Our customers weld frames and pipework that are too large, or made too seldom, for a fixed robot cell, and they are short of welders. We need a mobile cobot welding cart: a six-axis robot arm on a hand-pushed cart that carries everything for MIG welding.

1. Volume: 200 carts a year.
2. Cost: at most €25,000 to build, without welding source, feeder and gas cylinder. All tooling together at most €80,000.
3. Arm: 10 kg at the tool flange at full reach. Flange to ISO 9409-1-50-4-M6. At least 1,150 mm from the shoulder axis to the last wrist axis.
4. Motion: at least 1 m/s at the torch between welds. Returns to a taught point within 0.2 mm.
5. It carries our chosen equipment:
   - pulse MIG source, 350 A, 45 kg, 600 x 260 x 530 mm, four M8 feet at 430 x 180 mm;
   - wire feeder, 12 kg, four M8 at 340 x 120 mm, with a 15 kg spool of 320 mm diameter;
   - 50 litre gas cylinder, 65 kg, 1,620 mm tall with its valve, 210 to 230 mm in diameter.
6. Supply: one 400 V, 32 A three-phase outlet.
7. Handling: one person pushes and parks it on a workshop floor. It passes a 900 mm doorway. Without the arm it is at most 1.6 m long. Fully loaded it weighs at most 350 kg, and it must not tip with the arm stretched out.
8. The arm can also work off the cart, standing on clean steel at least 10 mm thick beside it, with the torch only and at least 700 mm of reach. The workpiece may not be drilled or welded for this.
9. Environment: indoors, with spatter and grinding dust.
10. People share its space. The operator teaches it by guiding the torch by hand. Stops act through two channels, the arm holds its pose when power fails, and a trapped person can be freed after a stop.

## Design

**What has to go where**

The tall, heavy things settle the layout. The gas cylinder is 1,620 mm long with its valve, so lying down it would break the 1.6 m limit by itself. It stands upright on a tray behind the frame. The source and the feeder stand side by side on a deck 228 mm above the floor, and the electrical cabinet takes the front 300 mm.

The arm goes on the cabinet, with its base axis 150 mm behind the front face. In the middle of the 1,140 mm frame it would lose 420 mm of reach ahead of the cart. The cabinet top is at 768 mm and the shoulder axis comes to 1,016 mm, a good height for work on trestles.

The frame is 40 x 40 x 2 square tube, 680 mm wide. Its push bar tops out at 1,041 mm and also takes the upper cylinder strap, so the hands go on either side of the cylinder. Two V-shaped saddles centre cylinders of different diameters.

**Three joint sizes for six axes**

A finished arm of this class would use up most or all of the €25,000, so I build the arm from bought gears, frameless motors, brakes and encoders.

The links are 604 and 580 mm, and the wrist adds 125 mm, which gives 1,309 mm from shoulder to last axis. There, 10 kg makes 10 x 9.81 x 1.309 = 128 N m. With the arm's own weight I estimate 275 N m at the shoulder and 125 N m at the elbow.

One joint size throughout would be simplest to buy. But gear, motor and brake of the large joint weigh about 3.9 kg more than those of the small one. Three of them at the wrist add 3 x 3.9 x 9.81 x 1.23 = 141 N m, and the shoulder's gear has no room for that. So there are three sizes of one design: large for base and shoulder, medium for the elbow, small for the wrist.

A planetary gear with 3 arcminutes of play would let the torch wander 1.1 mm at full reach. I take strain wave gears, 100 to 1. With the flexspline held and the circular spline as output, the ratio is 101.

- Shoulder: the drive board gives 21 A lasting and the motor 0.208 N m/A. At 70 % efficiency that is 21 x 0.208 x 101 x 0.7 = 309 N m, or 304 at the motor's rated 4.3 N m. The gear allows 281 N m on average and 433 at a peak.
- Elbow: 15 x 0.139 x 101 x 0.7 = 147 N m, with 140 N m allowed by the gear.
- Wrist: the flange is at most 163 mm from the first wrist axis, so 10 kg makes 16 N m, and the links a few more. The motor gives 0.5 x 101 x 0.7 = 35 N m; I rate the axis at 30.
- Base: on a level floor it lifts nothing, and it shares the shoulder's parts.

The gear's own crossed roller bearing carries each link. Spring-applied brakes close without power. The shoulder's holds 4 x 101 = 404 N m, about 1.5 times the load.

The links are drawn 6061 tubes, 110 and 90 mm across with 3 mm walls. Where the upper one is bored to 105 mm for its spigot, 430 N m gives 19 MPa, and at the pin's hole up to three times that, still under 60 MPa. 6061-T6 endures about 95 MPa, so stiffness counts, not strength. A 10 kg load bends the two tubes by about 0.5 mm at the tip.

**Shells at 200 a year**

A cart needs six T-shaped joint housings and an elbow fitting: 1,400 hollow shells a year in four shapes. Milling them from solid turns most of each block into chips, and four die-casting dies would take too much of the €80,000. Sand casting in A356 needs only patterns and core boxes. It asks for walls of 4 to 5 mm, one core per shell, and stock in the cored bores for milling.

The caps and the handle grip are moulded in ABS, because the caps alone come to 1,200 a year; that makes four moulds. Round drive parts are turned from 6061, and the rotor shafts from 42CrMo4 with ground seats. Frame and cabinet are sawn tube and laser-cut, bent sheet, which need no tooling.

Spatter and dust are kept out at each turning gap by a foam ring that presses a PTFE ring onto the housing. Silicone bands cover the joining screws, and foam gaskets lie under the caps.

**Standing on the cart, and off it**

For work on a steel part I put three switchable magnets, rated 180 kg each, under the arm's carrier plate on a radius of 165 mm. Tipping pulls one of them off against the other two: 180 x 9.81 x 0.2475 = 437 N m. The shoulder's gear can pass 433 N m in a hard stop, so magnets alone leave no margin for full duty.

On the cart, three steel posts welded into the 10 mm top plate therefore take the carrier with M10 bolts. At 430 N m one bolt sees 430 / 0.135 = 3.2 kN. Each bolt presses a switch. With any bolt out, the controller allows only the torch, 800 mm of reach and 100 mm/s. I estimate 214 N m on the magnets then, stop included.

**Power, cables and stops**

Welding draws 14 kW, or 14,000 / (1.73 x 400) = 20 A a phase. A 48 V, 2 kW supply feeds the arm, and the controller holds the drives together to 1,400 W, or 29 A. Over 5 m of 4 mm² cable, out and back, that loses 1.3 V.

Inside the arm, the harness runs through a tube in each hollow shaft: 18 mm bores as far as the elbow, 8 mm in the wrist. Each twisting length is held at both ends, by clips or, under the base, by the cable gland, so that loose cores can wind through ±175°. The torch hose runs outside, through one holder on the forearm.

Both stop channels pass through the cabinet's button, the pendant's button, a connector for guards, the release key and the controller. The welding contactors drop at once. The arm ramps down and loses power 0.5 s later. A spring-return key then supplies 24 V alone, so that single brakes can be lifted to free someone.

**Building and servicing it**

Frame and cabinet are welded and coated separately, then bolted together with six M8. Each link is bonded in a jig, reamed and pinned. Each drive goes into its housing from the front, and brake, encoders and board from behind. The joints are screwed together from the base outward with radial screws that a straight driver reaches. The caps close only after the harness has been tested. For service, a cap comes off with three screws.

**Check against the brief**

- Cost and tooling: not costed; prices of parts, patterns and moulds have to be added up against the €25,000 and €80,000 before release. The arm built from bought drives, three joint sizes, sand casting and only four moulds serve them.
- 10 kg at full reach: not shown. By my estimate the shoulder bears 275 of the 281 N m that its gear allows on average. With the flange turned outward the lever grows to 604 + 580 + 163 = 1,347 mm, and it bears about 279, the elbow about 129 of its 140. The arm's own weight has to be worked out part by part before release; if either gear comes out overloaded, the links must get lighter or that gear larger. A load that hangs further out must be lighter.
- Reach: met, 1,309 mm against 1,150. Flange: met, four M6 on a 50 mm circle, with a 31.5 mm recess and a 6 mm pin hole.
- Speed: met on the cart. The shoulder turns at 120°/s, which is 2.7 m/s at full reach, against the 1 m/s asked. For the people who share its space that is too fast, so this need is missed: two floor scanners, at opposite corners because one can't see round the cart, must slow it to a harmless speed before anyone comes within reach. That speed and the scanners' places and fields have to be worked out; their price counts towards the €25,000. Missed off the cart, where the arm is held to 0.1 m/s. More speed there needs stronger, heavier magnets: is 0.1 m/s enough for you?
- Repeatability: to be tested. One step of the 20-bit output encoder is 0.008 mm at full reach.
- Equipment: met. The M8 fixings lie at 430 x 180 mm for the source and 340 x 120 mm for the feeder, and the saddles take cylinders from 204 to 232 mm.
- Supply: not shown. Welding takes about 20 of the 32 A a phase. The cabinet's 230 V socket can add 10 A on one phase, and the arm's supplies at full load as much on another, which leaves only about 2 A. My 20 A takes no account of power factor, so that isn't shown to be enough: it needs the source's rated input current, and perhaps a smaller breaker for the socket.
- Doorway: met, about 795 of 900 mm wide from the isolator's knob to the pendant's stop button. Length: met, 1,426 of 1,600 mm. Mass: to be weighed. I estimate 304 kg, but the steel parts as drawn may add 20 to 30 kg to that, which may leave only 16 kg for the scanners.
- Tipping: met with the arm stretched out level. With the rear castors swung inward, 304 x 9.81 x 0.235 = 701 N m stands against 275 at rest and 430 in a hard stop. A hard stop with the arm upright also pushes sideways at shoulder height; that is to be tested. It adds at least 430 / 1.347 x 1.016 = 324 N m, 754 in all, so on the castors alone a wheel can lift. Two screw-down feet ahead of the rear castors, 320 mm from the middle, therefore widen the stance to about 0.3 m at the centre of mass: 304 x 9.81 x 0.3 = 895 N m. Nothing senses them yet: a switch at each foot must block the arm on the cart until both stand on the floor.
- Pushing by one person: to be tested. I expect about 90 N on a smooth floor. Two braked castors park it.
- Off the cart: 800 mm of reach is set; the holding force is to be tested on real workpieces. Nothing senses whether the magnets are switched on, so safe work there is missed: a sensor in each magnet must block the arm until all three hold, and its kind and its way to the controller have to be worked out. The magnets resist only about 170 N m of twist, less than the base joint can make, so safety rests on the controller's limits. With any foot bolt out it caps the base joint at half of that twist, 85 N m, and the shoulder, which could otherwise tear the magnets off, at the estimated 214 N m. If they let go all the same, a 25 mm ratchet strap, rated 500 kg and packed with the cart, catches the base. It hooks into an ear on the carrier plate and goes round the workpiece; where it finds no hold, the arm stays on the cart. The base brake holds 404 N m, so it could twist the magnets loose as it falls in. That twist at 0.1 m/s has to be worked out, then tested; if the magnets can't hold it, the base needs a softer brake. The 3 m torch hose keeps the arm close to the cart. Arm and magnetic base weigh about 49 kg together, so moving them takes two people or a hoist.
- Spatter and dust: to be tested.
- Two-channel stops, holding brakes and release: provided, to be tested. From the 24 V supply alone the release would work after a stop but not without mains. So a buffer unit in the cabinet passes the supply on to the key through a diode, and its 24 V battery of 1 Ah takes over when the mains fails, for half an hour at its fuse's 2 A. With a flat battery the release still works on the mains. Nothing senses a flat one, so the release is to be tried with the plug pulled every six months.
- Hand guiding: to be tested. There is no force sensor, so the controller must judge the hand's push from motor current and the two encoders in each joint. The joints have no hard stops either; the controller watches their limits and keeps the arm off the cart.

To the buyer: the scanners, the feet's switches, the magnets' sensors and the safety strap are not in the model that follows yet. The scanners and the feet's switches hold up the cart's release; the sensors and the strap hold up only work off the cart.

design.py (build123d, millimetres) builds the pieces and their assembly, and ends with product, the parts list, where each made piece names the folder of its shop programs. Its other words: bodies: what moves as one, the first standing still; joins: how the copies of a body hold; joints: a tree, each at 0 in the pose drawn; stops: copies that meet at the end of a range; couples: gears, screws, belts and cables; rolls: how it runs on the floor; cables: drawn only; order: each copy with the way it comes from, and how far; show: about six seconds of the product at work; along: threaded on before the wire is fixed; bends: pressed aside as the other moves; yearly: how many are made in a year; spec: the ratings, loads, sizes and flows of such a product; drives: what moves each axis; tools: tool points with their payload; tolerances: datums, sizes and fits that matter, by piece. Part 1 of 5:

FILE: design.py
"""Mobile cobot welding cart: a six-axis 10 kg arm on a control cabinet, with MIG source, wire feeder and gas cylinder."""

import functools
import math
from dataclasses import dataclass

from build123d import *


# Frame
CART_L, CART_W = 1140, 680
TUBE, TUBE_WALL, TUBE_R = 40, 2, 3
RAIL_Z = 185  # underside of the frame
DECK_T = 3
DECK_Z = RAIL_Z + TUBE + DECK_T
PUSH_Z = 1041  # top of the push frame
CROSS_XS = (280, 700)  # cross rails under the deck
RAIL_Y, POST_X, BAR_L = (CART_W - TUBE) / 2, CART_L - TUBE / 2, CART_W - 2 * TUBE
VENT_D = 5  # welded tubes breathe through a hole
SLEEVE_D, SLEEVE_HOLE = 14, 14.2  # welded into a tube where a bolt passes
RIVET_D, RIVET_L, RIVET_THREAD = 7, 9.8, 5.5  # M5 rivet nuts in thin walls
CLINCH_D = 4.2  # M3 clinch nuts
PAD = (120, 110, 15)
CASTOR_XS, CASTOR_Y = (68, 1076), 280
CASTOR_PLATE, CASTOR_HOLES = (115, 100, 5), (90, 75)
CASTOR_H = RAIL_Z - PAD[2]
WHEEL_D, WHEEL_W, HUB_D, AXLE_D, TRAIL = 125, 40, 76, 12, 45
AXLE_Z, FORK_W, FORK_T = WHEEL_D / 2 - CASTOR_H, 46, 4
PEDAL_AT = (78, 0, -32)
JACK_X, JACK_BLOCK, JACK_D, JACK_H, JACK_UP = 900, (40, 34, 25), 16, 193, 30  # screw-down feet ahead of the rear castors, raised for rolling

# Side panels
PANEL_T, PANEL_H, PANEL_LEGS = 1.5, 404, (25, 25, 55, 15)
SLOT, SLOT_PITCH, SLOTS, SLOT_Y = (184, 10), (238, 40.5), (3, 8), 21
PANEL_END_SCREWS, PANEL_END_IN = (-150, 150), 14
PANEL_FOOT_SCREWS, PANEL_FOOT_IN = (-150, 150), 47
PANEL_GAP, PANEL_SLOT = 4, 13  # a shim, picked from 1 to 7 thick, fills the gap at the push post; the screws stand in slots
WIDE_WASHER = (5.3, 15, 1)  # ISO 7093 M5

# Cabinet
CAB_D, CAB_H, CAB_T = 300, 540, 2
TOP_T, FLOOR_T = 10, 6
TOP_Z = DECK_Z + CAB_H
WALL_H = CAB_H - TOP_T
JAMB, BACK_RETURN = 40, 55
TONGUE = (85, 110)  # of the top plate, under the rear magnet
STRUT = (20, 40)  # posts and beams that carry the arm
DOOR_POST = (STRUT[0], 50)  # welded to the side wall all the way up, so that no air gets round the door's seal
FRONT_STRUT, REAR_STRUT = (34, (CART_W - DOOR_POST[1]) / 2 - CAB_T), (288, 190)
STRUT_L = WALL_H - FLOOR_T
FLOOR_BOLTS = [(x, s * y) for x, y in ((160, RAIL_Y), (250, RAIL_Y), (CROSS_XS[0], 110)) for s in (-1, 1)]
DOOR, DOOR_T, DOOR_LEG = (596, 520), 1.5, 18
DOOR_Z = DECK_Z + FLOOR_T + 1 + DOOR[1] / 2
PIVOT_X, PIVOT_Y, PIVOT_D, PIVOT_L, PIVOT_THREAD, DOOR_SWING = 10, 287, 6, 5, 5.5, 104.5
DOOR_STUD, FLOOR_STUD, COVER_STUD = (215, -110), (110, 118), (240, 120)  # earth
FRAME_STUD, FRAME_STUD_HOLE = (110, 180), 36  # the frame's earth stud stands through the cabinet's floor
DOOR_ANCHOR, SILL_ANCHOR, ROPE_BIGHT = (37, -195), 60, 203  # the door's check rope
DOOR_SEAL, SEAL_LAP, HINGE_LAP, HINGE_CORNER = (612, 523, 8), 6, 4, 22  # a foam frame; the door's rim laps it less where it swings
LOCK_Y, LOCK_Z, LOCK_PLATE, LOCK_SCREWS, LOCK_BARREL = -255, 535, (28, 123, 7), (-35, -90), 20
CAM_X = FRONT_STRUT[0] + STRUT[0] / 2
ISOLATOR_AT, STOP_AT, SOCKET_AT, FAN_AT = (64, 683), (118, 682), (71, 598), (227, 668)
RESET_AT, RELEASE_AT = (90, 720), (150, 720)  # reset button and brake release key in the far wall
PENDANT_PORT, GUARD_PORT, DATA_PORT, ANTENNA_AT, PORT_D = (150, 300), (115, 300), (80, 300), (215, 725), 16  # in the far wall
PENDANT, CRADLE_AT, CRADLE_BACK, CRADLE_WALL, CRADLE_SCREWS = (180, 250, 45), (195, 345), 8, 3, (140, 80)  # the teach pendant stands in a cradle on that wall
SWITCH_HOLE, SOCKET_HOLE, SOCKET_PITCH, FAN_HOLE, FAN_PITCH = 22.3, 42, 44, 92, 104  # 22.3 to IEC 60947-5-1
GRILLE_AT, GRILLE_HOLE, GRILLE_PITCH, GRILLE = (154, 286), 4.5, 8, (22, 12)
COVER, COVER_T, COVER_SCREWS = (620, 516), 2, (600, 230)
COVER_GASKET, COVER_STRIP, STRIP_STUDS, STRIP_STUD_V = (572, 488), 22, (-100, 100), 250  # its opening; lintel and sill strips with their studs
COVER_GLANDS = [(260, z) for z in (-200, -150, -100)]  # mains, source supply, source bus
ARM_SOCKET = (260, 185)  # in the back cover
CORD_GLAND, BUS_GLAND, GLAND_D = 25, 16, 20
GLANDS = {16: (19, 23, 8, 22, 6.5), 20: (25, 27, 9, 26, 13), 25: (30, 30, 10, 32, 17)}  # spanner, height, thread, lock nut's spanner, bore as tightened
BAR_D, HANDLE_XS, HANDLE_Y, HANDLE_H, HANDLE_R = 16, (55, 277), 310, 102, 32
EYE_AT, EYE_TURN = (16, 324), 155
EYE = (8, 13, 20, 6, 36, 8)  # DIN 580: thread, its length, collar, its height, ring, its wire
BACKPLATE, BACKPLATE_Z, BACKPLATE_PITCH = (450, 436, 4), 496, 200
MAINS_RAIL, ARM_RAIL = (420, (0, 150)), (150, (135, -140))  # length and place of rails 35 x 7.5 to IEC 60715
RAIL_SCREW_IN = 50
# Units on the mounting plate: width, height, depth, place
CONTROLLER, ROUTER = (200, 110, 90, (-70, -160)), (60, 90, 26, (165, 15))
ARM_SUPPLY, SHUNT = (295, 127, 41, (-55, 15)), (150, 30, 22, (-50, -78))
BATTERY = (140, 42, 75, (135, -74))  # feeds the brake release when the mains fails
EAR, EAR_T = 7, 3  # from a unit's end to its screw; the ear's thickness
# Units on the rails: width, height, depth, place
BREAKER, RESIDUAL_BREAKER, SUPPLY_BREAKER = ((w, 82, 72, (u, MAINS_RAIL[1][1])) for w, u in ((54, 178), (36, 132), (18, 104)))
LOGIC_SUPPLY, AUX_FUSE, SAFETY_RELAY = ((*size, (u, MAINS_RAIL[1][1])) for size, u in (((40, 90, 100), 73), ((8, 70, 55), 47), ((22.5, 99, 110), 30)))
SOURCE_CONTACTORS = [(45, 78, 92, (u, MAINS_RAIL[1][1])) for u in (-6, -52)]
SOURCE_TERMINALS, TERMINALS, MAINS_TERMINALS = ((42, 60, 45, (u, MAINS_RAIL[1][1])) for u in (-97, -140, -184))
ARM_BREAKER, CONTACTORS = (18, 82, 72, (80, ARM_RAIL[1][1])), [(45, 78, 86, (u, ARM_RAIL[1][1])) for u in (125, 175)]

# Welding equipment
SOURCE_XS, SOURCE_Y, SOURCE_W, SOURCE_H, SOURCE_FOOT = (470, 1066), -170, 260, 526, 25
SOURCE_SLOPE = (72, 175)  # the panel leans back so far over this height
SOURCE_FEET = [(x, y) for x in (90, 520) for y in (-90, 90)]
SOURCE_EYES, LID_SCREW_XS = ((115, -90), (515, 25)), (124, 362, 574)
STAND, STAND_T, STAND_X, FEEDER_Y = (440, 220, 384), 3, 760, 155
FEEDER_XS, FEEDER_W, FEEDER_H, FEEDER_BOLTS = (490, 738), 200, 290, (340, 120)
FEEDER_SOLE, FEEDER_BOSS, DRIVE_FOOT = 6, 13, 3
SPOOL_X, SPOOL_UP, SPOOL_D, SPOOL_W, SPOOL_BORE, WIRE_D = 932, 188, 320, 110, 52, 204
GAS_X, GAS_D, GAS_H, VALVE_H = 1281, 219, 1543, 78
OUTLET_UP, OUTLET_ANGLE = 20, 45
TRAY_R, TRAY_T, TRAY_Z, TRAY_H, RIM_T, RIM_H = 129, 6, 145, 75, 4, 70
BAR_ZS = (560, PUSH_Z - TUBE / 2)  # the cylinder is strapped at a quarter and at over half of its height
SADDLE_W, SADDLE_T, SADDLE_VEE = 170, 6, 120  # takes cylinders from 204 to 232
STRAP, STRAP_UP, STRAP_PLATE, STRAP_EYE, BUCKLE_AT = (1.5, 25), 7, (2, 45), 12, 62
LUG, LUG_HOLE = (36, TUBE - 2 * TUBE_R, 8), 22  # the straps' end plates are bolted to welded lugs, in line with the pull
HOSE_D = 30
PLUG_AT, WORK_CLAMP_AT = (475, 190), (400, -115)  # stowed on the deck

# Magnetic base and foot. On the cart three posts carry the arm's moments, and each post's bolt presses a switch. With any of them out, the controller allows only the torch,
# 800 of reach and 100 mm/s: 134 N m of weight and 80 more in a stop, against the 430 N m of tipping and 170 of twist that the magnets hold on clean steel from 10 thick.
# It then caps the shoulder at 214 N m and the base joint at 85.
BASE_X = 150
MAGNET, MAGNET_R, MAGNET_SCREWS, MAGNET_ANGLES = (100, 62, 70), 165, (56, 40), (0, 120, 240)
CARRIER_T, CARRIER_R, LOBE = 8, 108, (222, 76)
TETHER_EAR = (124, 40, 16)  # for the safety strap's hook: place of its hole, width, hole
MOUNT_Z = TOP_Z + MAGNET[2] + CARRIER_T
FOOT_D, FOOT_T, FOOT_H, FOOT_PCD, FOOT_BOLTS, FOOT_POCKET, FOOT_DOWEL = 210, 10, 83, 180, 6, 22, 8
POST_ANGLES, DOWEL_ANGLES, DOWEL_SLOT = (60, 180, 300), (30, 150), 10  # the second dowel stands in a slot
POST_D, POST_SPIGOT, POST_THREAD = 20, 12, 16
FOOT_BOLT_L, POST_SWITCH, POST_LEAD = 30, (6, 30), 4  # the switch with its plunger pressed, and the hole for its lead
ARM_CABLE_D, ARM_CABLE_ANGLE, ARM_CABLE_DROP, ARM_GLAND_L = 13, 30, 22, 45  # leaves between a magnet and a post

UPPER_ARM, FOREARM, ELBOW_OFFSET = 604, 580, 79
UPPER_TUBE, FORE_TUBE, LINK_WALL, SPIGOT_L, BOND = 110, 90, 3, 40, 0.2
LINK_SKIM, LINK_PIN, LINK_PIN_L = 1, 4, 8  # the tubes' ends are bored out, and each is pinned to its spigot on the far side
UPPER_PIN_ANGLE, FORE_PIN_ANGLE = 180, 0
SHOULDER_COLLAR_L, WRIST_COLLAR_L, ELBOW_L, ELBOW_CONE, ELBOW_BLEND = 15, 8, 78, 6, 8
LEAN, ELBOW_BEND, WRIST_PITCH, WRIST_ROLL = 31.5, 95, 20, 90
HOLDER_AT, HOLDER_UP = 274, 80

# Common to all joints
GAP = 2  # between a housing and the link that it turns
FIT, SOCKET_FIT, FLAT_FIT = 0.03, 0.1, 0.15  # play of a pilot, of a link in its socket, and of a hub across its flats
EDGE = 0.5  # lead-in
BAND_T, BAND_WALL, GASKET_T, GASKET_GAP, CAP_WALL = 1.5, 2, 3, 2, 2.5
SEAM_ANGLE = 22
STOCK = 2  # left in cored bores for machining
SLIDE_T, SLIDE_FOAM_T = 1, 1.5  # the PTFE ring that shuts the gap, and the foam behind it at its free thickness
BEARING_W, PLATE_T, CAN_BACK = 7, 4, 11
RETAINER_T, RETAINER_RIM, RETAINER_SCREWS, RETAINER_NIP = 1.5, 7, 3, 0.2  # the front rotor bearing stands so far out of its plate, and is clamped there
GEAR_SCREWS, POST_SPOTS, BRAKE_SPOTS = 12, (60, 180, 300), (0, 120, 240)
BRAKE_SEAT = 10  # from the brake's sole to the heads of its screws
PIN, PIN_DEPTH, CAN_PIN_L, CAN_PIN_ANGLE, LINK_KEY_L, LINK_KEY_Z = 3, 5.5, 12, 15, 8, -6  # the dowels that clock a motor can and a link
MOUNT_LEGS, READER_EARS, MOUNT_LID, MOUNT_LIP, MOUNT_SEAT = (90, 210, 330), (150, 270), 4, 2.5, 1.5
CHIP_H, AIR_GAP, TRACK_T, RING_HUB, TUBE_BEARING_W = 0.7, 0.5, 1.5, 4.5, 4
RING_SHIM, RING_FLAT = 0.3, 0.5  # the output encoder ring lies on a shim, picked from 0.1 to 0.5 for its air gap; its set screw bears on a flat
RIB_ANGLES, RIB_T, RIB_DROP, RIB_PLAY = (60, 120, 180, 240, 300), 1.2, 5, 0.2  # the ribs by which a cap stands in its housing's register
BOARD_T, BOARD_SPACE, LEAD_ANGLE = 1.6, 8, 22
HEAT_RIB, HEAT_PAD, HEAT_PAD_Y = 3.5, (32, 30, 5), 29  # a soft pad leads the bridges' heat into a rib on the encoder mount
GROMMET_WALL, GROMMET_LIP, GROMMET_BARB = 2, 2, 0.7
CLIP_T, CLIP_W, CLIP_REACH, CLIP_POST = 1.2, 6.4, 10, 6  # the harness clips: band, width, from bundle to screw, and the post under it
BUS_D, THICK_CORE, THIN_CORE = 3, 3.6, 2.1  # five cores of 0.14 mm2; 4 mm2; 1.25 mm2
BUNDLES = {THICK_CORE: 7.4, THIN_CORE: 5.3, 0: BUS_D}  # two such cores with the bus cable


@dataclass(frozen=True)
class Joint:
    """One size of joint. z runs from the housing's front face back to the cap; the branch points along +x."""

    name: str
    barrel: int
    wall: float
    branch_at: int
    branch_l: int
    branch_d: int
    blend: int
    seam_at: int
    cap_end: int
    cap_crown: int  # radius of the cap's dome
    cap_tilt: int
    cap_edge: int
    # the socket in which the next link holds the output flange
    socket_d: int
    socket_l: int
    screw: int
    link_screws: int
    screw_ls: tuple  # of the gear, output and link screws
    # hat-type strain wave gear with its crossed roller bearing
    gear: int
    gear_d: int
    gear_l: float
    gear_step: float
    gear_pcd: int
    spline_d: int
    spline_pcd: int
    gear_grams: int
    # frameless motor
    stator_d: int
    stator_l: int
    stack: int
    air_d: int
    rotor_bore: int
    motor_nm: float
    motor_rpm: int
    motor_grams: tuple
    can_d: int
    # shaft, brake and boards
    journal: int
    snap_ring: tuple  # its groove's diameter, its width and its thickness
    spring: tuple  # bore, strip, fitted height and force of the wave spring
    seal_w: int
    tube_bore: int
    tube_bearing_d: int
    shim_d: int
    brake_d: int
    brake_l: int
    brake_nm: float
    brake_grams: int
    board_d: int
    post_pcd: int
    cap_post: int
    mount_screw: int
    # harness
    board_bore: int
    grommet_d: int
    clip_r: float
    lead_d: float  # of the motor's leads
    lead_hole: float

    def __post_init__(self):
        plate = self.gear_l + PLATE_T  # rear face of the bearing plate's flange
        floor = plate + PLATE_T + 1 + self.stator_l + 2
        back = floor + CAN_BACK
        reader = back + self.brake_l + 9
        lid, face = reader + BOARD_T + MOUNT_LID, reader - CHIP_H - AIR_GAP
        self.__dict__.update(
            plate_z=plate, retainer_z=self.gear_l + BEARING_W - RETAINER_NIP, seat_z=plate + PLATE_T, ring_z=plate + PLATE_T + 2 * self.screw + 3,
            stack_z=floor - 2 - (self.stator_l + self.stack) / 2, floor_z=floor, back_z=back,
            nose_z=back + self.brake_l + 1, track_z=face, reader_z=reader, lid_z=lid, shim_z=face - TRACK_T - RING_SHIM, tube_bearing_z=face + RING_HUB + 1, board_z=lid + BOARD_SPACE,
            top_z=lid + BOARD_SPACE + BOARD_T, flange_z=-GAP - self.socket_l, web_z=-self.seal_w - 7, tube_z=-2 * self.seal_w - 1,
            cam_z=3 + round(self.gear * 0.45), teeth_d=round(self.gear * 2.54), bearing_d=self.journal + 12,
            seat_d=self.journal - 1, flats=self.journal - 2.5, nose_d=self.journal - 3, seal_d=self.journal - 3 + 2 * self.seal_w, shaft_bore=self.journal - 5.5,
            tube_seat=self.tube_bore + 2, ring_seat=self.tube_bore + 4, tube_d=self.tube_bore + 5, ring_hub_d=self.tube_bore + 11, boss_d=self.tube_bore + 16, rib_w=self.tube_bore + 17,
            band_d=self.branch_d - 2 * BAND_T, brake_pcd=self.brake_d - 8,
            mount_d=self.can_d + 1, mount_pilot=self.can_d - 4, mount_pcd=self.can_d - 10, skirt_d=self.can_d - 16.5, window_r=round(0.29 * self.can_d),
            register_d=self.barrel - 2 * self.wall + 1, board_flat=self.board_d / 2 - 9)


LARGE = Joint("Large", barrel=152, wall=5, branch_at=85, branch_l=103, branch_d=148, blend=8, seam_at=133, cap_end=175, cap_crown=220, cap_tilt=10, cap_edge=10,
              socket_d=132, socket_l=17, screw=5, link_screws=12, screw_ls=(45, 25, 16),
              gear=32, gear_d=142, gear_l=42, gear_step=13.5, gear_pcd=132, spline_d=110, spline_pcd=100, gear_grams=3000,
              stator_d=115, stator_l=38, stack=25, air_d=87, rotor_bore=72, motor_nm=4.3, motor_rpm=2200, motor_grams=(920, 367), can_d=123,
              journal=30, snap_ring=(29.2, 2.3, 1.5), spring=(35, 0.5, 2, 75), seal_w=4, tube_bore=18, tube_bearing_d=27, shim_d=30,
              brake_d=78, brake_l=21, brake_nm=4, brake_grams=500, board_d=104, post_pcd=86, cap_post=8, mount_screw=40,
              board_bore=18, grommet_d=23, clip_r=18, lead_d=2.7, lead_hole=7.5)
MEDIUM = Joint("Medium", barrel=118, wall=4.5, branch_at=64, branch_l=66, branch_d=113, blend=6, seam_at=105, cap_end=149, cap_crown=900, cap_tilt=0, cap_edge=7,
               socket_d=102, socket_l=14, screw=4, link_screws=12, screw_ls=(40, 20, 12),
               gear=25, gear_d=110, gear_l=34, gear_step=10.5, gear_pcd=102, spline_d=85, spline_pcd=77, gear_grams=1340,
               stator_d=85, stator_l=34, stack=23, air_d=63, rotor_bore=51, motor_nm=2.4, motor_rpm=3300, motor_grams=(464, 191), can_d=94,
               journal=30, snap_ring=(29.2, 2.3, 1.5), spring=(35, 0.5, 2, 75), seal_w=4, tube_bore=18, tube_bearing_d=27, shim_d=30,
               brake_d=66, brake_l=16, brake_nm=2, brake_grams=260, board_d=102, post_pcd=86, cap_post=10, mount_screw=35,
               board_bore=18, grommet_d=23, clip_r=18, lead_d=2, lead_hole=6)
SMALL = Joint("Small", barrel=94, wall=4, branch_at=58, branch_l=65, branch_d=91, blend=5, seam_at=102, cap_end=136, cap_crown=700, cap_tilt=0, cap_edge=8,
              socket_d=78, socket_l=12, screw=3, link_screws=8, screw_ls=(35, 16, 12),
              gear=17, gear_d=80, gear_l=26.5, gear_step=7.5, gear_pcd=74, spline_d=60, spline_pcd=54, gear_grams=570,
              stator_d=60, stator_l=19, stack=10, air_d=43, rotor_bore=33, motor_nm=0.5, motor_rpm=3300, motor_grams=(140, 54), can_d=68,
              journal=20, snap_ring=(19.4, 1.75, 1.2), spring=(26.4, 0.4, 1.6, 50), seal_w=3, tube_bore=8, tube_bearing_d=15, shim_d=18,
              brake_d=48, brake_l=16, brake_nm=0.5, brake_grams=130, board_d=80, post_pcd=62, cap_post=20, mount_screw=35,
              board_bore=12, grommet_d=16, clip_r=11.5, lead_d=2, lead_hole=6)
BOARD_CLIPS = {LARGE: (180, CLIP_POST), MEDIUM: (180, CLIP_POST), SMALL: (270, 15)}  # the way that the harness takes over the drive board, and its clip's post

# Tool head and flange, down from the front face of the last housing
HEAD_FLOOR, RING_ZS, HEAD_END, HEAD_SPIGOT, HEAD_BORE, HEAD_PCD, HEAD_SCREWS = -8, (-20, -16), -23, 86, 70, 78, 6
BUTTON_D, BUTTON_Z, BUTTON_ANGLES, LIGHT_HOLES = 11, -10, (-6, 58), 6
TOOL_BOARD_D, TOOL_POST_PCD, TOOL_POST, TOOL_SOCKET, TOOL_PLUG_R = 66, 40, 8, (-28.5, 240), 21
TOOL_CLIP, TOOL_BUS_R = (-25, 10), 25.5  # on the tool board: the bus cable's way and its clip's post, and its socket
BUTTON_PLUG_R, BUTTON_PLUG_ANGLES, BUTTON_LEAD_D = 26, (24, -78), 5  # the buttons' sockets on the board's open side; their plugs pass the lead holes
FLANGE_Z, FLANGE_STEP, FLANGE_ROOF = -46, -40, -34
FLANGE_BOSS, FLANGE_PCD, FLANGE_RECESS, FLANGE_PIN = 63, 50, 31.5, 6  # ISO 9409-1-50-4-M6
FLANGE_PIN_L = 12

# Torch mount and handle
ADAPTER_D, ADAPTER_Z, BRACKET_T, BRACKET_TOP, BRACKET_SCREWS = 72, -84, 20, -64, (-13, 13)
BRACKET = [(-34, BRACKET_TOP), (82, BRACKET_TOP), (114, -96), (114, -166), (86, -166), (86, -102), (68, ADAPTER_Z), (-34, ADAPTER_Z)]
CLAMP_SCREWS, CLAMP_DOWELS, CLAMP_PIN = ((106.5, -135), (94, -151)), ((94, -135), (106.5, -151)), 6
TORCH_X, CLAMP_ZS, CLAMP_AF, CLAMP_BORE, CLAMP_TONGUE = 148, (-160, -126), 66, 50, 16
TORCH_KEY_L, TORCH_KEY_IN = 10, 2  # a dowel in the clamp stands in the torch's keyway
TORCH_TOP, TORCH_NUT, NECK_D, NECK_Z, NECK_BEND, NECK_TIP, NOZZLE_L = 6, -206, 22, -487, 22, 92, 42
UNION_Z, UNION_ANGLES = -90, (20, 75)
HUB_DS, HUB_ZS, HUB_BORE, HUB_FLOOR, GRIP_PCD = (66, 80), (-128, -92), 62, -94, 71
HUB_GROOVE = (78, -122, -119)
GRIP, GRIP_Z, GRIP_WALL, GRIP_DRAFT, KEYPAD, KEYPAD_Z = (39, 53), -232, 3, 1, 40, -205
GRIP_BUTTON_Z, GRIP_BUTTON_HOLE = -160, 6

# Screws: pitch, clearance hole, head diameter, key
METRIC = {3: (0.5, 3.4, 5.5, 2.5), 4: (0.7, 4.5, 7, 3), 5: (0.8, 5.5, 8.5, 4), 6: (1, 6.6, 10, 5), 8: (1.25, 9, 13, 6), 10: (1.5, 11, 16, 8)}
SUNK_HEAD, SINK = 2.24, 0.3  # ISO 10642 head across, in diameters; how far it lies under a round face

UP, DOWN, CUT = (Align.CENTER, Align.CENTER, Align.MIN), (Align.CENTER, Align.CENTER, Align.MAX), Mode.SUBTRACT


def clear(d):
    return METRIC[d][1]


def polar(r, angles):
    return [(r * math.cos(math.radians(a)), r * math.sin(math.radians(a))) for a in angles]


def spaced(count, shift=0.0):
    return [(k + shift) * 360 / count for k in range(count)]


def corners(w, h, at=(0, 0)):
    return [(at[0] + a * w / 2, at[1] + b * h / 2) for a in (-1, 1) for b in (-1, 1)]


def radial(r, z, angle):
    """A place on a cylinder, with z pointing outward."""
    return Rot(0, 0, angle) * Pos(r, 0, z) * Rot(0, 90, 0)


def broken(points, edge=EDGE):
    """An outline of (r, z) with its outer square corners chamfered."""
    turn = math.copysign(1, sum(p[0] * q[1] - q[0] * p[1] for p, q in zip(points, points[1:] + points[:1])))
    out = []
    for before, here, after in zip(points[-1:] + points[:-1], points, points[1:] + points[:1]):
        a, b = Vector(here) - Vector(before), Vector(after) - Vector(here)
        if edge and here[0] > 0 and turn * a.cross(b).Z > 0 and abs(a.normalized().dot(b.normalized())) < 0.3:
            c = min(edge, 0.3 * a.length, 0.3 * b.length)
            out += [tuple(Vector(here) - a.normalized() * c)[:2], tuple(Vector(here) + b.normalized() * c)[:2]]
        else:
            out.append(here)
    return out


def steps(*rows):
    """Points of (r, z) along a stepped shaft or bore, from rows of (diameter, from, to)."""
    return [(d / 2, z) for d, *ends in rows for z in ends]


def ring(bore, outside, z0, z1):
    return steps((outside, z0, z1), (bore, z1, z0))


def outline(points, plane=Plane.XY, radius=0):
    with BuildSketch(plane) as sketch:
        with BuildLine():
            Polyline(*points, close=True)
        make_face()
        if radius:
            fillet(sketch.vertices(), radius)
    return sketch.sketch


def turned(points, edge=EDGE):
    """The half section of a round piece, to be revolved about z."""
    return outline(broken(points, edge), Plane.XZ)


def block(xs, ys, zs, mode=Mode.ADD):
    with Locations((min(xs), min(ys), min(zs))):
        Box(abs(xs[1] - xs[0]), abs(ys[1] - ys[0]), abs(zs[1] - zs[0]), align=Align.MIN, mode=mode)


def rods(spots, d, z0, z1, mode=Mode.ADD):
    with Locations(*[(x, y, min(z0, z1)) for x, y in spots]):
        Cylinder(d / 2, abs(z1 - z0), align=UP, mode=mode)


def holes(spots, d, z0, z1):
    rods(spots, d, z0, z1, CUT)


def bores(places, d, depth):
    """Holes that go in against z from each place."""
    with Locations(*places):
        Cylinder(d / 2, depth, align=DOWN, mode=CUT)


def tap_section(d, depth):
    """A blind thread, with the tap drill's hole and point below it."""
    pitch = METRIC[d][0]
    core, deep = (d - pitch) / 2, depth + 3 * pitch
    return [(0, 1), (d / 2, 1), (d / 2, -depth), (core, -depth), (core, -deep), (0, -deep - 0.6 * core)]


def pin_section(d, depth):
    """A blind reamed hole, with the drill's hole and point below it."""
    core = d / 2 - 0.1
    return [(0, 1), (d / 2, 1), (d / 2, -depth), (core, -depth), (core, -depth - 0.5), (0, -depth - 0.5 - 0.6 * core)]


def blind(places, section):
    with BuildPart(mode=Mode.PRIVATE) as hole:
        revolve(turned(section, 0), Axis.Z)
    with Locations(*places):
        add(hole.part, mode=CUT)


@functools.cache
def pan(w, h, t, legs):
    """Sheet with its outer face on z = 0 and flanges, bent at a radius of one thickness, on its -x, +x, -y and +y edges."""
    xs = (-w / 2 + 2 * t * bool(legs[0]), w / 2 - 2 * t * bool(legs[1]))
    ys = (-h / 2 + 2 * t * bool(legs[2]), h / 2 - 2 * t * bool(legs[3]))
    with BuildPart() as sheet:
        block(xs, ys, (0, t))
        for leg, start, way, length in zip(legs, ((xs[0], ys[0]), (xs[1], ys[1]), (xs[1], ys[0]), (xs[0], ys[1])), ((-1, 0), (1, 0), (0, -1), (0, 1)), (ys[1] - ys[0],) * 2 + (xs[1] - xs[0],) * 2):
            if leg:
                with BuildSketch(Plane(start, way, Vector(way).cross(Vector(0, 0, 1)))):
                    with BuildLine():
                        RadiusArc((0, 0), (2 * t, 2 * t), -2 * t)
                        Polyline((2 * t, 2 * t), (2 * t, leg), (t, leg), (t, 2 * t))
                        RadiusArc((t, 2 * t), (0, t), t)
                        Line((0, t), (0, 0))
                    make_face()
                extrude(amount=length)
    return sheet.part


def tube_section(w, h, plane):
    with BuildSketch(plane) as sketch:
        RectangleRounded(w, h, TUBE_R)
        RectangleRounded(w - 2 * TUBE_WALL, h - 2 * TUBE_WALL, TUBE_R - TUBE_WALL, mode=CUT)
    return sketch.sketch


# Standard parts

@functools.cache
def make_cap_screw(d, length):
    _, _, head, key = METRIC[d]
    with BuildPart() as screw:
        revolve(turned(steps((0, -length), (d, -length, 0), (head, 0, d), (0, d)), 0), Axis.Z)
        extrude(outline(polar(key / math.sqrt(3), spaced(6)), Plane.XY.offset(d)), -0.55 * d, dir=(0, 0, 1), mode=CUT)
    return screw.part


@functools.cache
def make_button_screw(d, length):
    with BuildPart() as screw:
        with BuildSketch(Plane.XZ):
            with BuildLine():
                Polyline((0.4 * d, 0.55 * d), *steps((0, 0.55 * d, -length), (d, -length, 0), (1.9 * d, 0, 0.1 * d)))
                RadiusArc((0.95 * d, 0.1 * d), (0.4 * d, 0.55 * d), -d)
            make_face()
        revolve(axis=Axis.Z)
        extrude(outline(polar(0.38 * d, spaced(6)), Plane.XY.offset(0.55 * d)), -0.35 * d, dir=(0, 0, 1), mode=CUT)
    return screw.part


@functools.cache
def make_sunk_screw(d, length):
    head = SUNK_HEAD * d
    with BuildPart() as screw:
        revolve(turned(steps((0, -length), (d, -length, (d - head) / 2), (head, 0), (0, 0)), 0), Axis.Z)
        extrude(outline(polar(0.36 * d, spaced(6))), -0.4 * d, dir=(0, 0, 1), mode=CUT)
    return screw.part


@functools.cache
def make_nut(d, flats, height):
    with BuildPart() as nut:
        extrude(outline(polar(flats / math.sqrt(3), spaced(6))), height, dir=(0, 0, 1))
        Hole(d / 2)
    return nut.part


@functools.cache
def make_lock_nut(d):
    """ISO 7040, with a nylon ring."""
    flats, hexagon, height = {8: (13, 6.8, 9.2), 10: (16, 8.4, 11.4)}[d]
    with BuildPart() as nut:
        add(make_nut(d, flats, hexagon))
        revolve(turned(ring(d, flats - 1, hexagon, height), 0.7), Axis.Z)
    return nut.part


@functools.cache
def make_standoff(d, flats, height, stud, depth):
    with BuildPart() as post:
        extrude(outline(polar(flats / math.sqrt(3), spaced(6, 0.5))), height, dir=(0, 0, 1))
        rods([(0, 0)], d, -stud, 0)
        holes([(0, 0)], d, height - depth, height)
    return post.part


@functools.cache
def make_ring(bore, outside, z0, z1, edge=0.3):
    """A washer, dowel, seal or bearing ring."""
    with BuildPart() as part:
        revolve(turned(ring(bore, outside, z0, z1), edge), Axis.Z)
    return part.part


def make_wide_washer(t=WIDE_WASHER[2]):
    return make_ring(*WIDE_WASHER[:2], 0, t, 0)


def make_rivet_nut():
    """As set."""
    with BuildPart() as nut:
        revolve(turned(steps((RIVET_D + 0.04, 0, -RIVET_L), (5, -RIVET_L, RIVET_THREAD - RIVET_L), (5.6, RIVET_THREAD - RIVET_L, 0)), 0.2), Axis.Z)
    return nut.part


def make_clinch_nut():
    with BuildPart() as nut:
        revolve(turned(steps((3, 1.5, -0.9), (CLINCH_D, -0.9, 0), (6.3, 0, 1.5)), 0), Axis.Z)
    return nut.part


def make_clinch_stud():
    """M5 x 12."""
    return make_ring(0, 5, 0, 12, 0.5)


@functools.cache
def make_set_screw(d, length):
    with BuildPart() as screw:
        revolve(turned(steps((0, -length), (0.75 * d, -length), (d, 0.12 * d - length, 0), (0, 0)), 0), Axis.Z)
        extrude(outline(polar(0.29 * d, spaced(6))), -0.39 * length, dir=(0, 0, 1), mode=CUT)
    return screw.part


@functools.cache
def make_diamond_pin(d, length):
    """Its lower half is pressed in; its upper half bears along y only."""
    with BuildPart() as pin:
        revolve(turned(steps((0, 0), (d + 0.025, 0, length / 2), (d - 0.02, length / 2, length), (0, length)), 0.3), Axis.Z)
        with BuildSketch(Plane.XY.offset(length / 2)):
            Circle(d)
            Polygon((0.38 * d, 0), (0, 0.62 * d), (-0.38 * d, 0), (0, -0.62 * d), align=None, mode=CUT)
        extrude(amount=length, mode=CUT)
    return pin.part


def make_gland(d):
    flats, height, shank, _, bore = GLANDS[d]
    with BuildPart() as gland:
        extrude(outline(polar(flats / math.sqrt(3), spaced(6))), height / 4, dir=(0, 0, 1))
        revolve(turned(steps((d, -shank, 1), (flats - 1, 1, height - 7), (bore + 4, height), (0, height, -shank)), 0), Axis.Z)
        holes([(0, 0)], bore, -shank, height)
    return gland.part


def make_gland_nut(d):
    return make_nut(d, GLANDS[d][3], 5)


def make_eye_bolt():
    """A pair lifts the cabinet or the welding source, not the cart."""
    d, length, collar, rise, outer, wire = EYE
    with BuildPart() as eye:
        Cylinder(d / 2, length, align=DOWN)
        chamfer(eye.faces().sort_by(Axis.Z)[0].edges(), 0.6 * METRIC[d][0])
        Cylinder(collar / 2, 0.45 * rise, align=UP)
        with Locations((0, 0, 0.45 * rise)):
            Cone(0.49 * collar, 0.28 * wire, 0.55 * rise, align=UP)
        with Locations(Pos(0, 0, outer / 2) * Rot(90, 0, 0)):
            Torus((outer - wire) / 2, wire / 2)
    return eye.part

# Frame

SIDE_RAIL_L = CART_L - TUBE
PANEL_L = SIDE_RAIL_L - CAB_D - PANEL_GAP
PANEL_X = CAB_D + PANEL_L / 2
PANEL_SCREW_ZS = [DECK_Z + PANEL_H / 2 + v for v in PANEL_END_SCREWS]
DECK_NUTS = [(PANEL_X + u, s * (CART_W / 2 - PANEL_FOOT_IN)) for u in PANEL_FOOT_SCREWS for s in (-1, 1)]
SOURCE_BOLTS = [(SOURCE_XS[0] + x, SOURCE_Y + y) for x, y in SOURCE_FEET]
SIDE_RAIL_HOLES = sorted({x for x, y in FLOOR_BOLTS if abs(y) == RAIL_Y})
CROSS_RAIL_HOLES = sorted(y for x, y in FLOOR_BOLTS if abs(y) < RAIL_Y)


def make_side_rail():
    """Mitred at the front; turned over, it serves the other side."""
    with BuildPart() as rail:
        extrude(tube_section(TUBE, TUBE, Plane.YZ), SIDE_RAIL_L)
        split(bisect_by=Plane((TUBE / 2, 0, 0), z_dir=(1, -1, 0)))
        holes([(x, 0) for x in SIDE_RAIL_HOLES], SLEEVE_HOLE, -TUBE, TUBE)
        holes([(JACK_X, 0)], JACK_D + 2, -TUBE, TUBE)
    return rail.part


def make_front_rail():
    with BuildPart() as rail:
        extrude(tube_section(TUBE, TUBE, Plane.YZ), CART_W / 2, both=True)
        for s in (-1, 1):
            split(bisect_by=Plane((s * RAIL_Y, 0, 0), z_dir=(-s, 1, 0)))
    return rail.part


def make_cross_rail():
    with BuildPart() as rail:
        extrude(tube_section(TUBE, TUBE, Plane.YZ), BAR_L / 2, both=True)
        holes([(x, 0) for x in CROSS_RAIL_HOLES], SLEEVE_HOLE, -TUBE, TUBE)
    return rail.part


def make_cylinder_bar():
    with BuildPart() as bar:
        extrude(tube_section(TUBE, TUBE, Plane.YZ), BAR_L / 2, both=True)
        holes([(BAR_L / 2 - TUBE, 0)], VENT_D, -TUBE, 0)
    return bar.part


def make_strap_lug():
    with BuildPart() as lug:
        with BuildSketch() as blank:
            Rectangle(*LUG[:2], align=(Align.MIN, Align.CENTER))
            fillet(blank.vertices().group_by(Axis.X)[-1], 6)
        extrude(amount=LUG[2])
        holes([(LUG_HOLE, STRAP_UP)], 8, 0, LUG[2])
    return lug.part


def make_sleeve():
    with BuildPart() as sleeve:
        Cylinder(SLEEVE_D / 2, TUBE, align=UP)
        Hole(clear(8) / 2)
    return sleeve.part


POST_NUTS = [(s * (TUBE / 2 - PANEL_END_IN), z - RAIL_Z) for s in (-1, 1) for z in PANEL_SCREW_ZS]


def make_push_post():
    """Takes the side panel's nuts on either side of the cart."""
    with BuildPart() as post:
        extrude(tube_section(TUBE, TUBE, Plane.XY), PUSH_Z - RAIL_Z)
        bores([Pos(-TUBE / 2, y, z) * Rot(0, -90, 0) for y, z in POST_NUTS], RIVET_D, TUBE / 2)
    return post.part


def make_tube_plug():
    with BuildPart() as plug:
        with BuildSketch():
            RectangleRounded(TUBE, TUBE, TUBE_R)
        extrude(amount=3)
        with BuildSketch():
            RectangleRounded(TUBE - 2 * TUBE_WALL + 0.06, TUBE - 2 * TUBE_WALL + 0.06, 2)
            Rectangle(TUBE - 10, TUBE - 10, mode=CUT)
        extrude(amount=-14)
    return plug.part


def make_deck():
    with BuildPart() as deck:
        with BuildSketch():
            Rectangle(CART_L, CART_W, align=(Align.MIN, Align.CENTER))
            with Locations((POST_X, -RAIL_Y), (POST_X, RAIL_Y)):
                Rectangle(TUBE + 1, TUBE + 1, mode=CUT)
            for spots, d in ((FLOOR_BOLTS + SOURCE_BOLTS, clear(8)), (DECK_NUTS, RIVET_D)):
                with Locations(*spots):
                    Circle(d / 2, mode=CUT)
        extrude(amount=DECK_T)
    return deck.part


def make_castor_pad():
    with BuildPart() as pad:
        with BuildSketch():
            RectangleRounded(*PAD[:2], 8)
        extrude(amount=PAD[2])
        holes(corners(*CASTOR_HOLES), 8, 0, PAD[2])
    return pad.part


def make_jack_block():
    with BuildPart() as boss:
        Box(*JACK_BLOCK, align=UP)
        holes([(0, 0)], JACK_D, 0, JACK_BLOCK[2])
    return boss.part


def make_jack_foot():
    """Swivelling plate, hexagon and spindle."""
    with BuildPart() as foot:
        revolve(turned(steps((0, 0), (60, 0, 6), (22, 12), (JACK_D, 12, JACK_H), (0, JACK_H))), Axis.Z)
        extrude(outline(polar(24 / math.sqrt(3), spaced(6)), Plane.XY.offset(10)), 14, dir=(0, 0, 1))
    return foot.part


TRAY_L = GAS_X - CART_L
RIM_LEG = TRAY_L - 2 * TRAY_T


def make_cylinder_tray():
    with BuildPart() as tray:
        with Locations((-TRAY_L / 2, 0)):
            add(pan(TRAY_L, 2 * TRAY_R, TRAY_T, (TRAY_H, 0, 0, 0)))
        Cylinder(TRAY_R, TRAY_T, align=UP)
    return tray.part


def make_tray_rim():
    with BuildPart() as rim:
        with BuildSketch():
            for r, mode in ((TRAY_R, Mode.ADD), (TRAY_R - RIM_T, CUT)):
                Circle(r, mode=mode)
                Rectangle(RIM_LEG, 2 * r, align=(Align.MAX, Align.CENTER), mode=mode)
        extrude(amount=RIM_H)
    return rim.part


def make_cylinder_saddle():
    half = math.radians(SADDLE_VEE / 2)
    root = TRAY_L - GAS_D / 2 / math.sin(half)
    horn = root + SADDLE_W / 2 / math.tan(half)
    with BuildPart() as saddle:
        with BuildSketch() as vee:
            add(outline([(0, -SADDLE_W / 2), (horn, -SADDLE_W / 2), (root, 0), (horn, SADDLE_W / 2), (0, SADDLE_W / 2)]))
            fillet(vee.vertices().filter_by_position(Axis.X, root - 1, horn + 1), 5)
        extrude(amount=SADDLE_T)
    return saddle.part


STRAP_LEG = TRAY_L - LUG_HOLE + STRAP_EYE - STRAP_PLATE[1]
LUG_Y = (GAS_D + STRAP[0] - STRAP_PLATE[0]) / 2  # its outer face


def make_cylinder_strap():
    """Webbing, drawn tight round the cylinder."""
    with BuildPart() as strap:
        with BuildSketch():
            for r, leg, mode in ((GAS_D / 2 + STRAP[0], STRAP_LEG, Mode.ADD), (GAS_D / 2, TRAY_L, CUT)):
                Circle(r, mode=mode)
                Rectangle(leg, 2 * r, align=(Align.MAX, Align.CENTER), mode=mode)
        extrude(amount=STRAP[1] / 2, both=True)
    return strap.part


def make_strap_plate():
    with BuildPart() as plate:
        with BuildSketch():
            with Locations((STRAP_PLATE[1] / 2 - STRAP_EYE, 0)):
                RectangleRounded(STRAP_PLATE[1], STRAP[1], 4)
        extrude(amount=STRAP_PLATE[0])
        holes([(0, 0)], clear(8), 0, STRAP_PLATE[0])
    return plate.part


def make_strap_buckle():
    with BuildPart() as buckle:
        extrude(outline([(-22, -3), (22, -3), (22, 6), (4, 14), (-22, 10)], radius=2), STRAP[1] / 2 + 3, both=True)
        block((-22, 22), (0, STRAP[0]), (-STRAP[1] / 2, STRAP[1] / 2), CUT)
    return buckle.part


def make_feeder_stand():
    with BuildPart() as stand:
        add(pan(*STAND[:2], STAND_T, (STAND[2], STAND[2], 0, 0)))
        holes(corners(*FEEDER_BOLTS), clear(8), 0, STAND_T)
    return stand.part


PANEL_SPOTS = ([Pos(s * (PANEL_L / 2 - PANEL_T), v, PANEL_END_IN) * Rot(0, -s * 90, 0) * Rot(0, 0, 90) for s in (-1, 1) for v in PANEL_END_SCREWS]
               + [Pos(u, PANEL_T - PANEL_H / 2, PANEL_FOOT_IN) * Rot(-90, 0, 0) for u in PANEL_FOOT_SCREWS])


def make_side_panel():
    with BuildPart() as panel:
        add(pan(PANEL_L, PANEL_H, PANEL_T, PANEL_LEGS))
        with BuildSketch():
            with Locations((0, SLOT_Y)), GridLocations(*SLOT_PITCH, *SLOTS):
                SlotOverall(*SLOT)
        extrude(amount=PANEL_T, mode=CUT)
        with BuildSketch(*[Plane(spot) for spot in PANEL_SPOTS]):
            SlotOverall(PANEL_SLOT, clear(6))
        extrude(amount=-PANEL_T, mode=CUT)
    return panel.part


# Castors

def castor_plate():
    with BuildSketch(Plane.XY.offset(-CASTOR_PLATE[2])) as plate:
        RectangleRounded(*CASTOR_PLATE[:2], 10)
        with Locations(*corners(*CASTOR_HOLES)):
            Circle(clear(8) / 2, mode=CUT)
    return plate.sketch


def fork_legs(points, axle_x):
    """The two cheeks of a castor's fork, with the axle bolt."""
    for s in (-1, 1):
        extrude(outline(points, Plane.XZ.offset(s * FORK_W / 2), 6), FORK_T, dir=(0, -s, 0))
        extrude(outline([(axle_x + x, AXLE_Z + z) for x, z in polar(10, spaced(6))], Plane.XZ.offset(s * (FORK_W / 2 + FORK_T))), 8, dir=(0, -s, 0))
    with Locations(Pos(axle_x, 0, AXLE_Z) * Rot(90, 0, 0)):
        Cylinder(AXLE_D / 2, FORK_W)


def make_fixed_fork():
    top = 1 - CASTOR_PLATE[2]
    with BuildPart() as fork:
        extrude(castor_plate(), CASTOR_PLATE[2])
        fork_legs([(-26, top + 3), (26, top + 3), (26, AXLE_Z - 5), (12, AXLE_Z - 20), (-12, AXLE_Z - 20), (-26, AXLE_Z - 5)], 0)
        for s in (-1, 1):
            block((s * 22, s * 26), (-FORK_W / 2, FORK_W / 2), (top, -40))
        bores([Pos(0, -FORK_W, -56) * Rot(90, 0, 0)], 5, 2 * FORK_W)
    return fork.part


def make_swivel_plate():
    with BuildPart() as plate:
        extrude(castor_plate(), CASTOR_PLATE[2])
        revolve(turned(steps((0, -5), (76, -5, -16), (20, -16, -28), (32, -28, -32), (0, -32))), Axis.Z)  # ball race and king pin
    return plate.part


def make_swivel_fork():
    with BuildPart() as fork:
        fork_legs([(-30, -19), (88, -19), (88, -42), (TRAIL + 24, -62), (TRAIL + 20, AXLE_Z - 16), (TRAIL - 14, AXLE_Z - 20), (-30, -48)], TRAIL)
        revolve(turned(ring(20.1, 80, -27.95, -16.05)), Axis.Z)
        holes([(0, 0)], 20.1, -30, -16)
        with Locations(Pos(*PEDAL_AT) * Rot(90, 0, 0)):
            Cylinder(3, FORK_W)
    return fork.part


def make_brake_pedal():
    with BuildPart() as pedal:
        extrude(outline([(-8, 7), (42, 9), (42, 0), (70, -2), (70, -8), (40, -8), (22, -14), (-8, -9)], Plane.XZ), FORK_W / 2 - 0.1, both=True)
        bores([Pos(0, -FORK_W, 0) * Rot(90, 0, 0)], 6.1, 2 * FORK_W)
    return pedal.part


def make_tyre():
    with BuildPart() as tyre:
        revolve(outline(ring(HUB_D, WHEEL_D, -WHEEL_W / 2, WHEEL_W / 2), Plane.XZ), Axis.Z)
        fillet(tyre.edges().filter_by(GeomType.CIRCLE).sort_by(SortBy.RADIUS)[-2:], 10)
    return tyre.part


def make_wheel_hub():
    side = [(AXLE_D / 2 + 0.05, FORK_W / 2 - 0.1), (13, FORK_W / 2 - 0.1), (16, 8), (HUB_D / 2 - 7, 8), (HUB_D / 2 - 3, WHEEL_W / 2), (HUB_D / 2, WHEEL_W / 2)]
    with BuildPart() as hub:
        revolve(turned(side + [(r, -z) for r, z in side[::-1]], 0), Axis.Z)
        with PolarLocations(24, 6):
            Box(20, 3, WHEEL_W - 10)
    return hub.part


# Cabinet

WALL_Z = DECK_Z + WALL_H / 2
COVER_SPOTS = [(s * COVER_SCREWS[0] / 2, k * COVER_SCREWS[1]) for s in (-1, 1) for k in (-1, 0, 1)]
RETURN_NUTS = [(v, (CART_W - COVER_SCREWS[0]) / 2) for u, v in COVER_SPOTS if u > 0] + [(z - WALL_Z, PANEL_END_IN) for z in PANEL_SCREW_ZS]


def on_wall(x, z):
    """A place on the near wall, in that piece's own coordinates."""
    return CAB_D / 2 - x, z - WALL_Z


def cabinet_wall(rear):
    """A side wall with its jamb and, at its rear = +x or -x edge, the return that takes cover and side panel."""
    with BuildPart() as wall:
        add(pan(CAB_D, WALL_H, CAB_T, (JAMB, BACK_RETURN)[::rear] + (0, 0)))
        bores([Pos(rear * CAB_D / 2, v, z) * Rot(0, rear * 90, 0) for v, z in RETURN_NUTS], RIVET_D, CAB_T)
    return wall.part


PORTS = (PENDANT_PORT, GUARD_PORT, DATA_PORT, ANTENNA_AT)
CRADLE_SPOTS = corners(*CRADLE_SCREWS, (0, 70))


def make_far_wall():
    cradle = [(CRADLE_AT[0] + u, CRADLE_AT[1] + v) for u, v in CRADLE_SPOTS]
    with BuildPart() as wall:
        add(cabinet_wall(1))
        for spots, d in (((RESET_AT, RELEASE_AT), SWITCH_HOLE), (PORTS, PORT_D + 0.4), (cradle, clear(5))):
            holes([(x - CAB_D / 2, z - WALL_Z) for x, z in spots], d, 0, CAB_T)
    return wall.part


def make_switch_wall():
    with BuildPart() as wall:
        add(cabinet_wall(-1))
        with BuildSketch():
            for spots, d in (([on_wall(*ISOLATOR_AT), on_wall(*STOP_AT)], SWITCH_HOLE), ([on_wall(*SOCKET_AT)], SOCKET_HOLE),
                             (corners(SOCKET_PITCH, SOCKET_PITCH, on_wall(*SOCKET_AT)), CLINCH_D), (corners(FAN_PITCH, FAN_PITCH, on_wall(*FAN_AT)), clear(4))):
                with Locations(*spots):
                    Circle(d / 2)
            with Locations(on_wall(*FAN_AT)):
                RectangleRounded(FAN_HOLE, FAN_HOLE, 1)
        extrude(amount=CAB_T, mode=CUT)
        grille = [Pos(*on_wall(*GRILLE_AT)) * spot * Solid.make_cylinder(GRILLE_HOLE / 2, CAB_T) for spot in GridLocations(GRILLE_PITCH, GRILLE_PITCH, *GRILLE).local_locations]
        add(Compound(grille), mode=CUT, clean=False)
    return wall.part

def make_cabinet_floor():
    with BuildPart() as floor:
        with BuildSketch():
            with Locations((CAB_D / 2, 0)):
                RectangleRounded(CAB_D - 2 * CAB_T, CART_W - 2 * CAB_T, 5)
        extrude(amount=FLOOR_T)
        holes(FLOOR_BOLTS, clear(8), 0, FLOOR_T)
        holes([FRAME_STUD], FRAME_STUD_HOLE, 0, FLOOR_T)
        holes([(PIVOT_X, PIVOT_Y)], 5, 0, FLOOR_T)
    return floor.part


BASE_POSTS = [(BASE_X + x, y) for x, y in polar(FOOT_PCD / 2, POST_ANGLES)]
EYES = [(EYE_AT[0], s * EYE_AT[1]) for s in (-1, 1)]
HANDLE_BOLTS = [(x, s * HANDLE_Y) for s in (-1, 1) for x in HANDLE_XS]


def make_top_plate():
    half = [(0, CART_W / 2), (CAB_D, CART_W / 2), (CAB_D, TONGUE[1] / 2), (CAB_D + TONGUE[0], TONGUE[1] / 2)]
    with BuildPart() as plate:
        extrude(outline(half + [(x, -y) for x, y in half[::-1]], radius=2 * CAB_T), TOP_T, dir=(0, 0, 1))
        for spots, d in ((BASE_POSTS, POST_SPIGOT), (EYES, 8), (HANDLE_BOLTS, clear(8)), ([(PIVOT_X, PIVOT_Y)], 5)):
            holes(spots, d, 0, TOP_T)
    return plate.part


BASE_POST = broken(steps((0, 2 - TOP_T), (POST_SPIGOT - 0.1, 2 - TOP_T, 0), (POST_D, 0, MAGNET[2]), (0, MAGNET[2])))
POST_SWITCH_Z, POST_BORE = MAGNET[2] + CARRIER_T + FOOT_T - FOOT_BOLT_L - POST_SWITCH[1], POST_SWITCH[0] + 0.1


def make_base_post():
    """Stands in the top plate on its spigot, and is welded all round."""
    with BuildPart() as post:
        revolve(turned(BASE_POST, 0), Axis.Z)
        blind([Pos(0, 0, MAGNET[2])], tap_section(10, POST_THREAD))
        blind([Pos(0, 0, POST_SWITCH_Z)], steps((0, MAGNET[2]), (POST_BORE, MAGNET[2], 0), (0, -0.3 * POST_BORE)))
        holes([(0, 0)], POST_LEAD, -TOP_T, POST_SWITCH_Z)
    return post.part


def make_post_switch():
    """The bolt's tip presses its plunger in by half of its 3 mm stroke."""
    d, length = POST_SWITCH
    with BuildPart() as switch:
        revolve(turned(steps((0, 0), (d, 0, length - 2), (d / 2, length - 2, length), (0, length)), 0), Axis.Z)
    return switch.part


FRONT_BEAM_L, REAR_BEAM_L = 2 * FRONT_STRUT[1] - DOOR_POST[1], 2 * REAR_STRUT[1] - STRUT[1]
STRUT_NUTS = [BACKPLATE_Z + k * BACKPLATE_PITCH - DECK_Z - FLOOR_T for k in (-1, 1)]


def make_strut(length, nuts=(), section=STRUT):
    """A cabinet post with holes for the mounting plate's nuts, or a door post or beam, vented at its middle."""
    with BuildPart() as strut:
        extrude(tube_section(*section, Plane.XY), length)
        bores([Pos(-STRUT[0] / 2, 0, z) * Rot(0, -90, 0) for z in nuts or [length / 2]], RIVET_D if nuts else VENT_D, STRUT[0] / 2)
    return strut.part


LOCK_SPOT = LOCK_Y, LOCK_Z - DOOR_Z


def make_door():
    with BuildPart() as door:
        add(pan(*DOOR, DOOR_T, (DOOR_LEG,) * 4))
        holes([LOCK_SPOT], LOCK_BARREL + 0.4, 0, DOOR_T)
        holes([(LOCK_SPOT[0], LOCK_SPOT[1] + v) for v in LOCK_SCREWS], clear(4), 0, DOOR_T)
        bores([Pos(PIVOT_Y, s * DOOR[1] / 2, PIVOT_X) * Rot(-s * 90, 0, 0) for s in (-1, 1)], PIVOT_D + 0.3, DOOR_T)
    return door.part


def make_door_pivot():
    with BuildPart() as pivot:
        revolve(turned(steps((0, -PIVOT_THREAD), (5, -PIVOT_THREAD, 0), (PIVOT_D, 0, PIVOT_L), (10, PIVOT_L, PIVOT_L + 4.5), (0, PIVOT_L + 4.5)), 0), Axis.Z)
        extrude(outline(polar(1.75, spaced(6)), Plane.XY.offset(PIVOT_L + 2)), 3, dir=(0, 0, 1), mode=CUT)
    return pivot.part


def make_door_seal():
    """Stuck to the door posts and the front beams; the door's rim presses 2 into it."""
    u, v, (w, h, t) = DOOR[0] / 2, DOOR[1] / 2, DOOR_SEAL
    half = [(SEAL_LAP - u, v - SEAL_LAP), (u - HINGE_CORNER - 10, v - SEAL_LAP), (u - HINGE_CORNER, v - HINGE_LAP), (u - HINGE_LAP, v - HINGE_LAP)]
    with BuildPart() as seal:
        with BuildSketch():
            with Locations((0, WALL_Z + FLOOR_T / 2 - DOOR_Z)):
                Rectangle(w, h)
            add(outline([(x, -y) for x, y in half] + half[::-1]), mode=CUT)
        extrude(amount=t)
    return seal.part


def make_lock_housing():
    with BuildPart() as housing:
        with BuildSketch():
            with Locations((0, 17 - LOCK_PLATE[1] / 2)):
                RectangleRounded(*LOCK_PLATE[:2], 9)
        extrude(amount=-LOCK_PLATE[2])
        rods([(0, 0)], LOCK_BARREL, 0, CAM_X - 0.1)
        holes([(0, 0)], 12.1, -LOCK_PLATE[2], CAM_X)
        holes([(0, v) for v in LOCK_SCREWS], 4, -6, 0)
    return housing.part


def make_lock_handle():
    with BuildPart() as handle:
        with BuildSketch(Plane.XY.offset(-LOCK_PLATE[2] - 0.05)):
            with Locations((0, 13 - 115 / 2)):
                RectangleRounded(20, 115, 8)
        extrude(amount=-9)
        fillet(handle.edges().group_by(Axis.Z)[0], 3)
        block((-10, 10), (-19, -18), (-LOCK_PLATE[2] - 10, -LOCK_PLATE[2] - 8), CUT)  # seam of the keyhole's cover
        bores([Pos(s * 10, -4, -LOCK_PLATE[2] - 3.5) * Rot(0, s * 90, 0) for s in (-1, 1)], 4, 1)  # and its pin
        rods([(0, 0)], 12, -LOCK_PLATE[2] - 1, CAM_X)
        block((-4, 4), (-4, 4), (CAM_X, CAM_X + 2.8))
        holes([(0, 0)], 5, CAM_X - 9, CAM_X + 3)
    return handle.part


def make_lock_cam():
    with BuildPart() as cam:
        with BuildSketch(Plane.XY.offset(CAM_X)):
            with Locations((-19, 0)):
                SlotOverall(60, 20)
            Rectangle(8.05, 8.05, mode=CUT)
        extrude(amount=3)
        with BuildSketch(Plane.XY.offset(CAM_X)):
            with Locations((-30, 0)):
                SlotOverall(38, 20)
        extrude(amount=5)
        for s in (-1, 1):  # ramps that draw the door onto its seal
            extrude(outline([(s * 1.5, CAM_X), (s * 10, CAM_X + 4.2), (s * 10, CAM_X)], Plane.YZ.offset(-12)), 40, dir=(-1, 0, 0), mode=CUT)
    return cam.part


COVER_STUDS = [(u, s * STRIP_STUD_V) for s in (-1, 1) for u in STRIP_STUDS]
STRIP_SPOTS = [(u, STRIP_STUD_V - (WALL_H - COVER_STRIP) / 2) for u in STRIP_STUDS]


def make_back_cover():
    with BuildPart() as cover:
        with BuildSketch():
            RectangleRounded(*COVER, 4)
        extrude(amount=COVER_T)
        for spots, d in ((COVER_SPOTS + COVER_STUDS, clear(6)), (COVER_GLANDS[:2], CORD_GLAND + 0.4), (COVER_GLANDS[2:], BUS_GLAND + 0.4), ([ARM_SOCKET], GLAND_D + 0.4)):
            holes(spots, d, 0, COVER_T)
    return cover.part


def make_cover_strip():
    """Closes the rear opening above and below, flush with the walls' returns."""
    with BuildPart() as strip:
        Box(CART_W - 2 * BACK_RETURN, COVER_STRIP, CAB_T, align=UP)
        holes(STRIP_SPOTS, 5, 0, CAB_T)
    return strip.part


def make_cover_gasket():
    with BuildPart() as gasket:
        with BuildSketch():
            RectangleRounded(*COVER, 4)
            RectangleRounded(*COVER_GASKET, 4, mode=CUT)
        extrude(amount=GASKET_T)
        holes(COVER_SPOTS + COVER_STUDS, clear(5), 0, GASKET_T)
    return gasket.part


def ears(unit):
    w, _, _, (u, v) = unit
    return [(u + s * (w / 2 + EAR), v) for s in (-1, 1)]


UNIT_TAPS = [spot for unit in (CONTROLLER, ROUTER, ARM_SUPPLY, SHUNT, BATTERY) for spot in ears(unit)]
DIN_TAPS = [(u + s * (length / 2 - RAIL_SCREW_IN), v) for length, (u, v) in (MAINS_RAIL, ARM_RAIL) for s in (-1, 1)]
EARTH_TAP = (-150, 95)
BACKPLATE_SPOTS = corners(2 * REAR_STRUT[1], 2 * BACKPLATE_PITCH)


def make_mounting_plate():
    with BuildPart() as plate:
        with BuildSketch():
            RectangleRounded(*BACKPLATE[:2], 4)
        extrude(amount=-BACKPLATE[2])
        holes(BACKPLATE_SPOTS, clear(6), -BACKPLATE[2], 0)
        holes(UNIT_TAPS + DIN_TAPS + [EARTH_TAP], 4, -BACKPLATE[2], 0)
    return plate.part
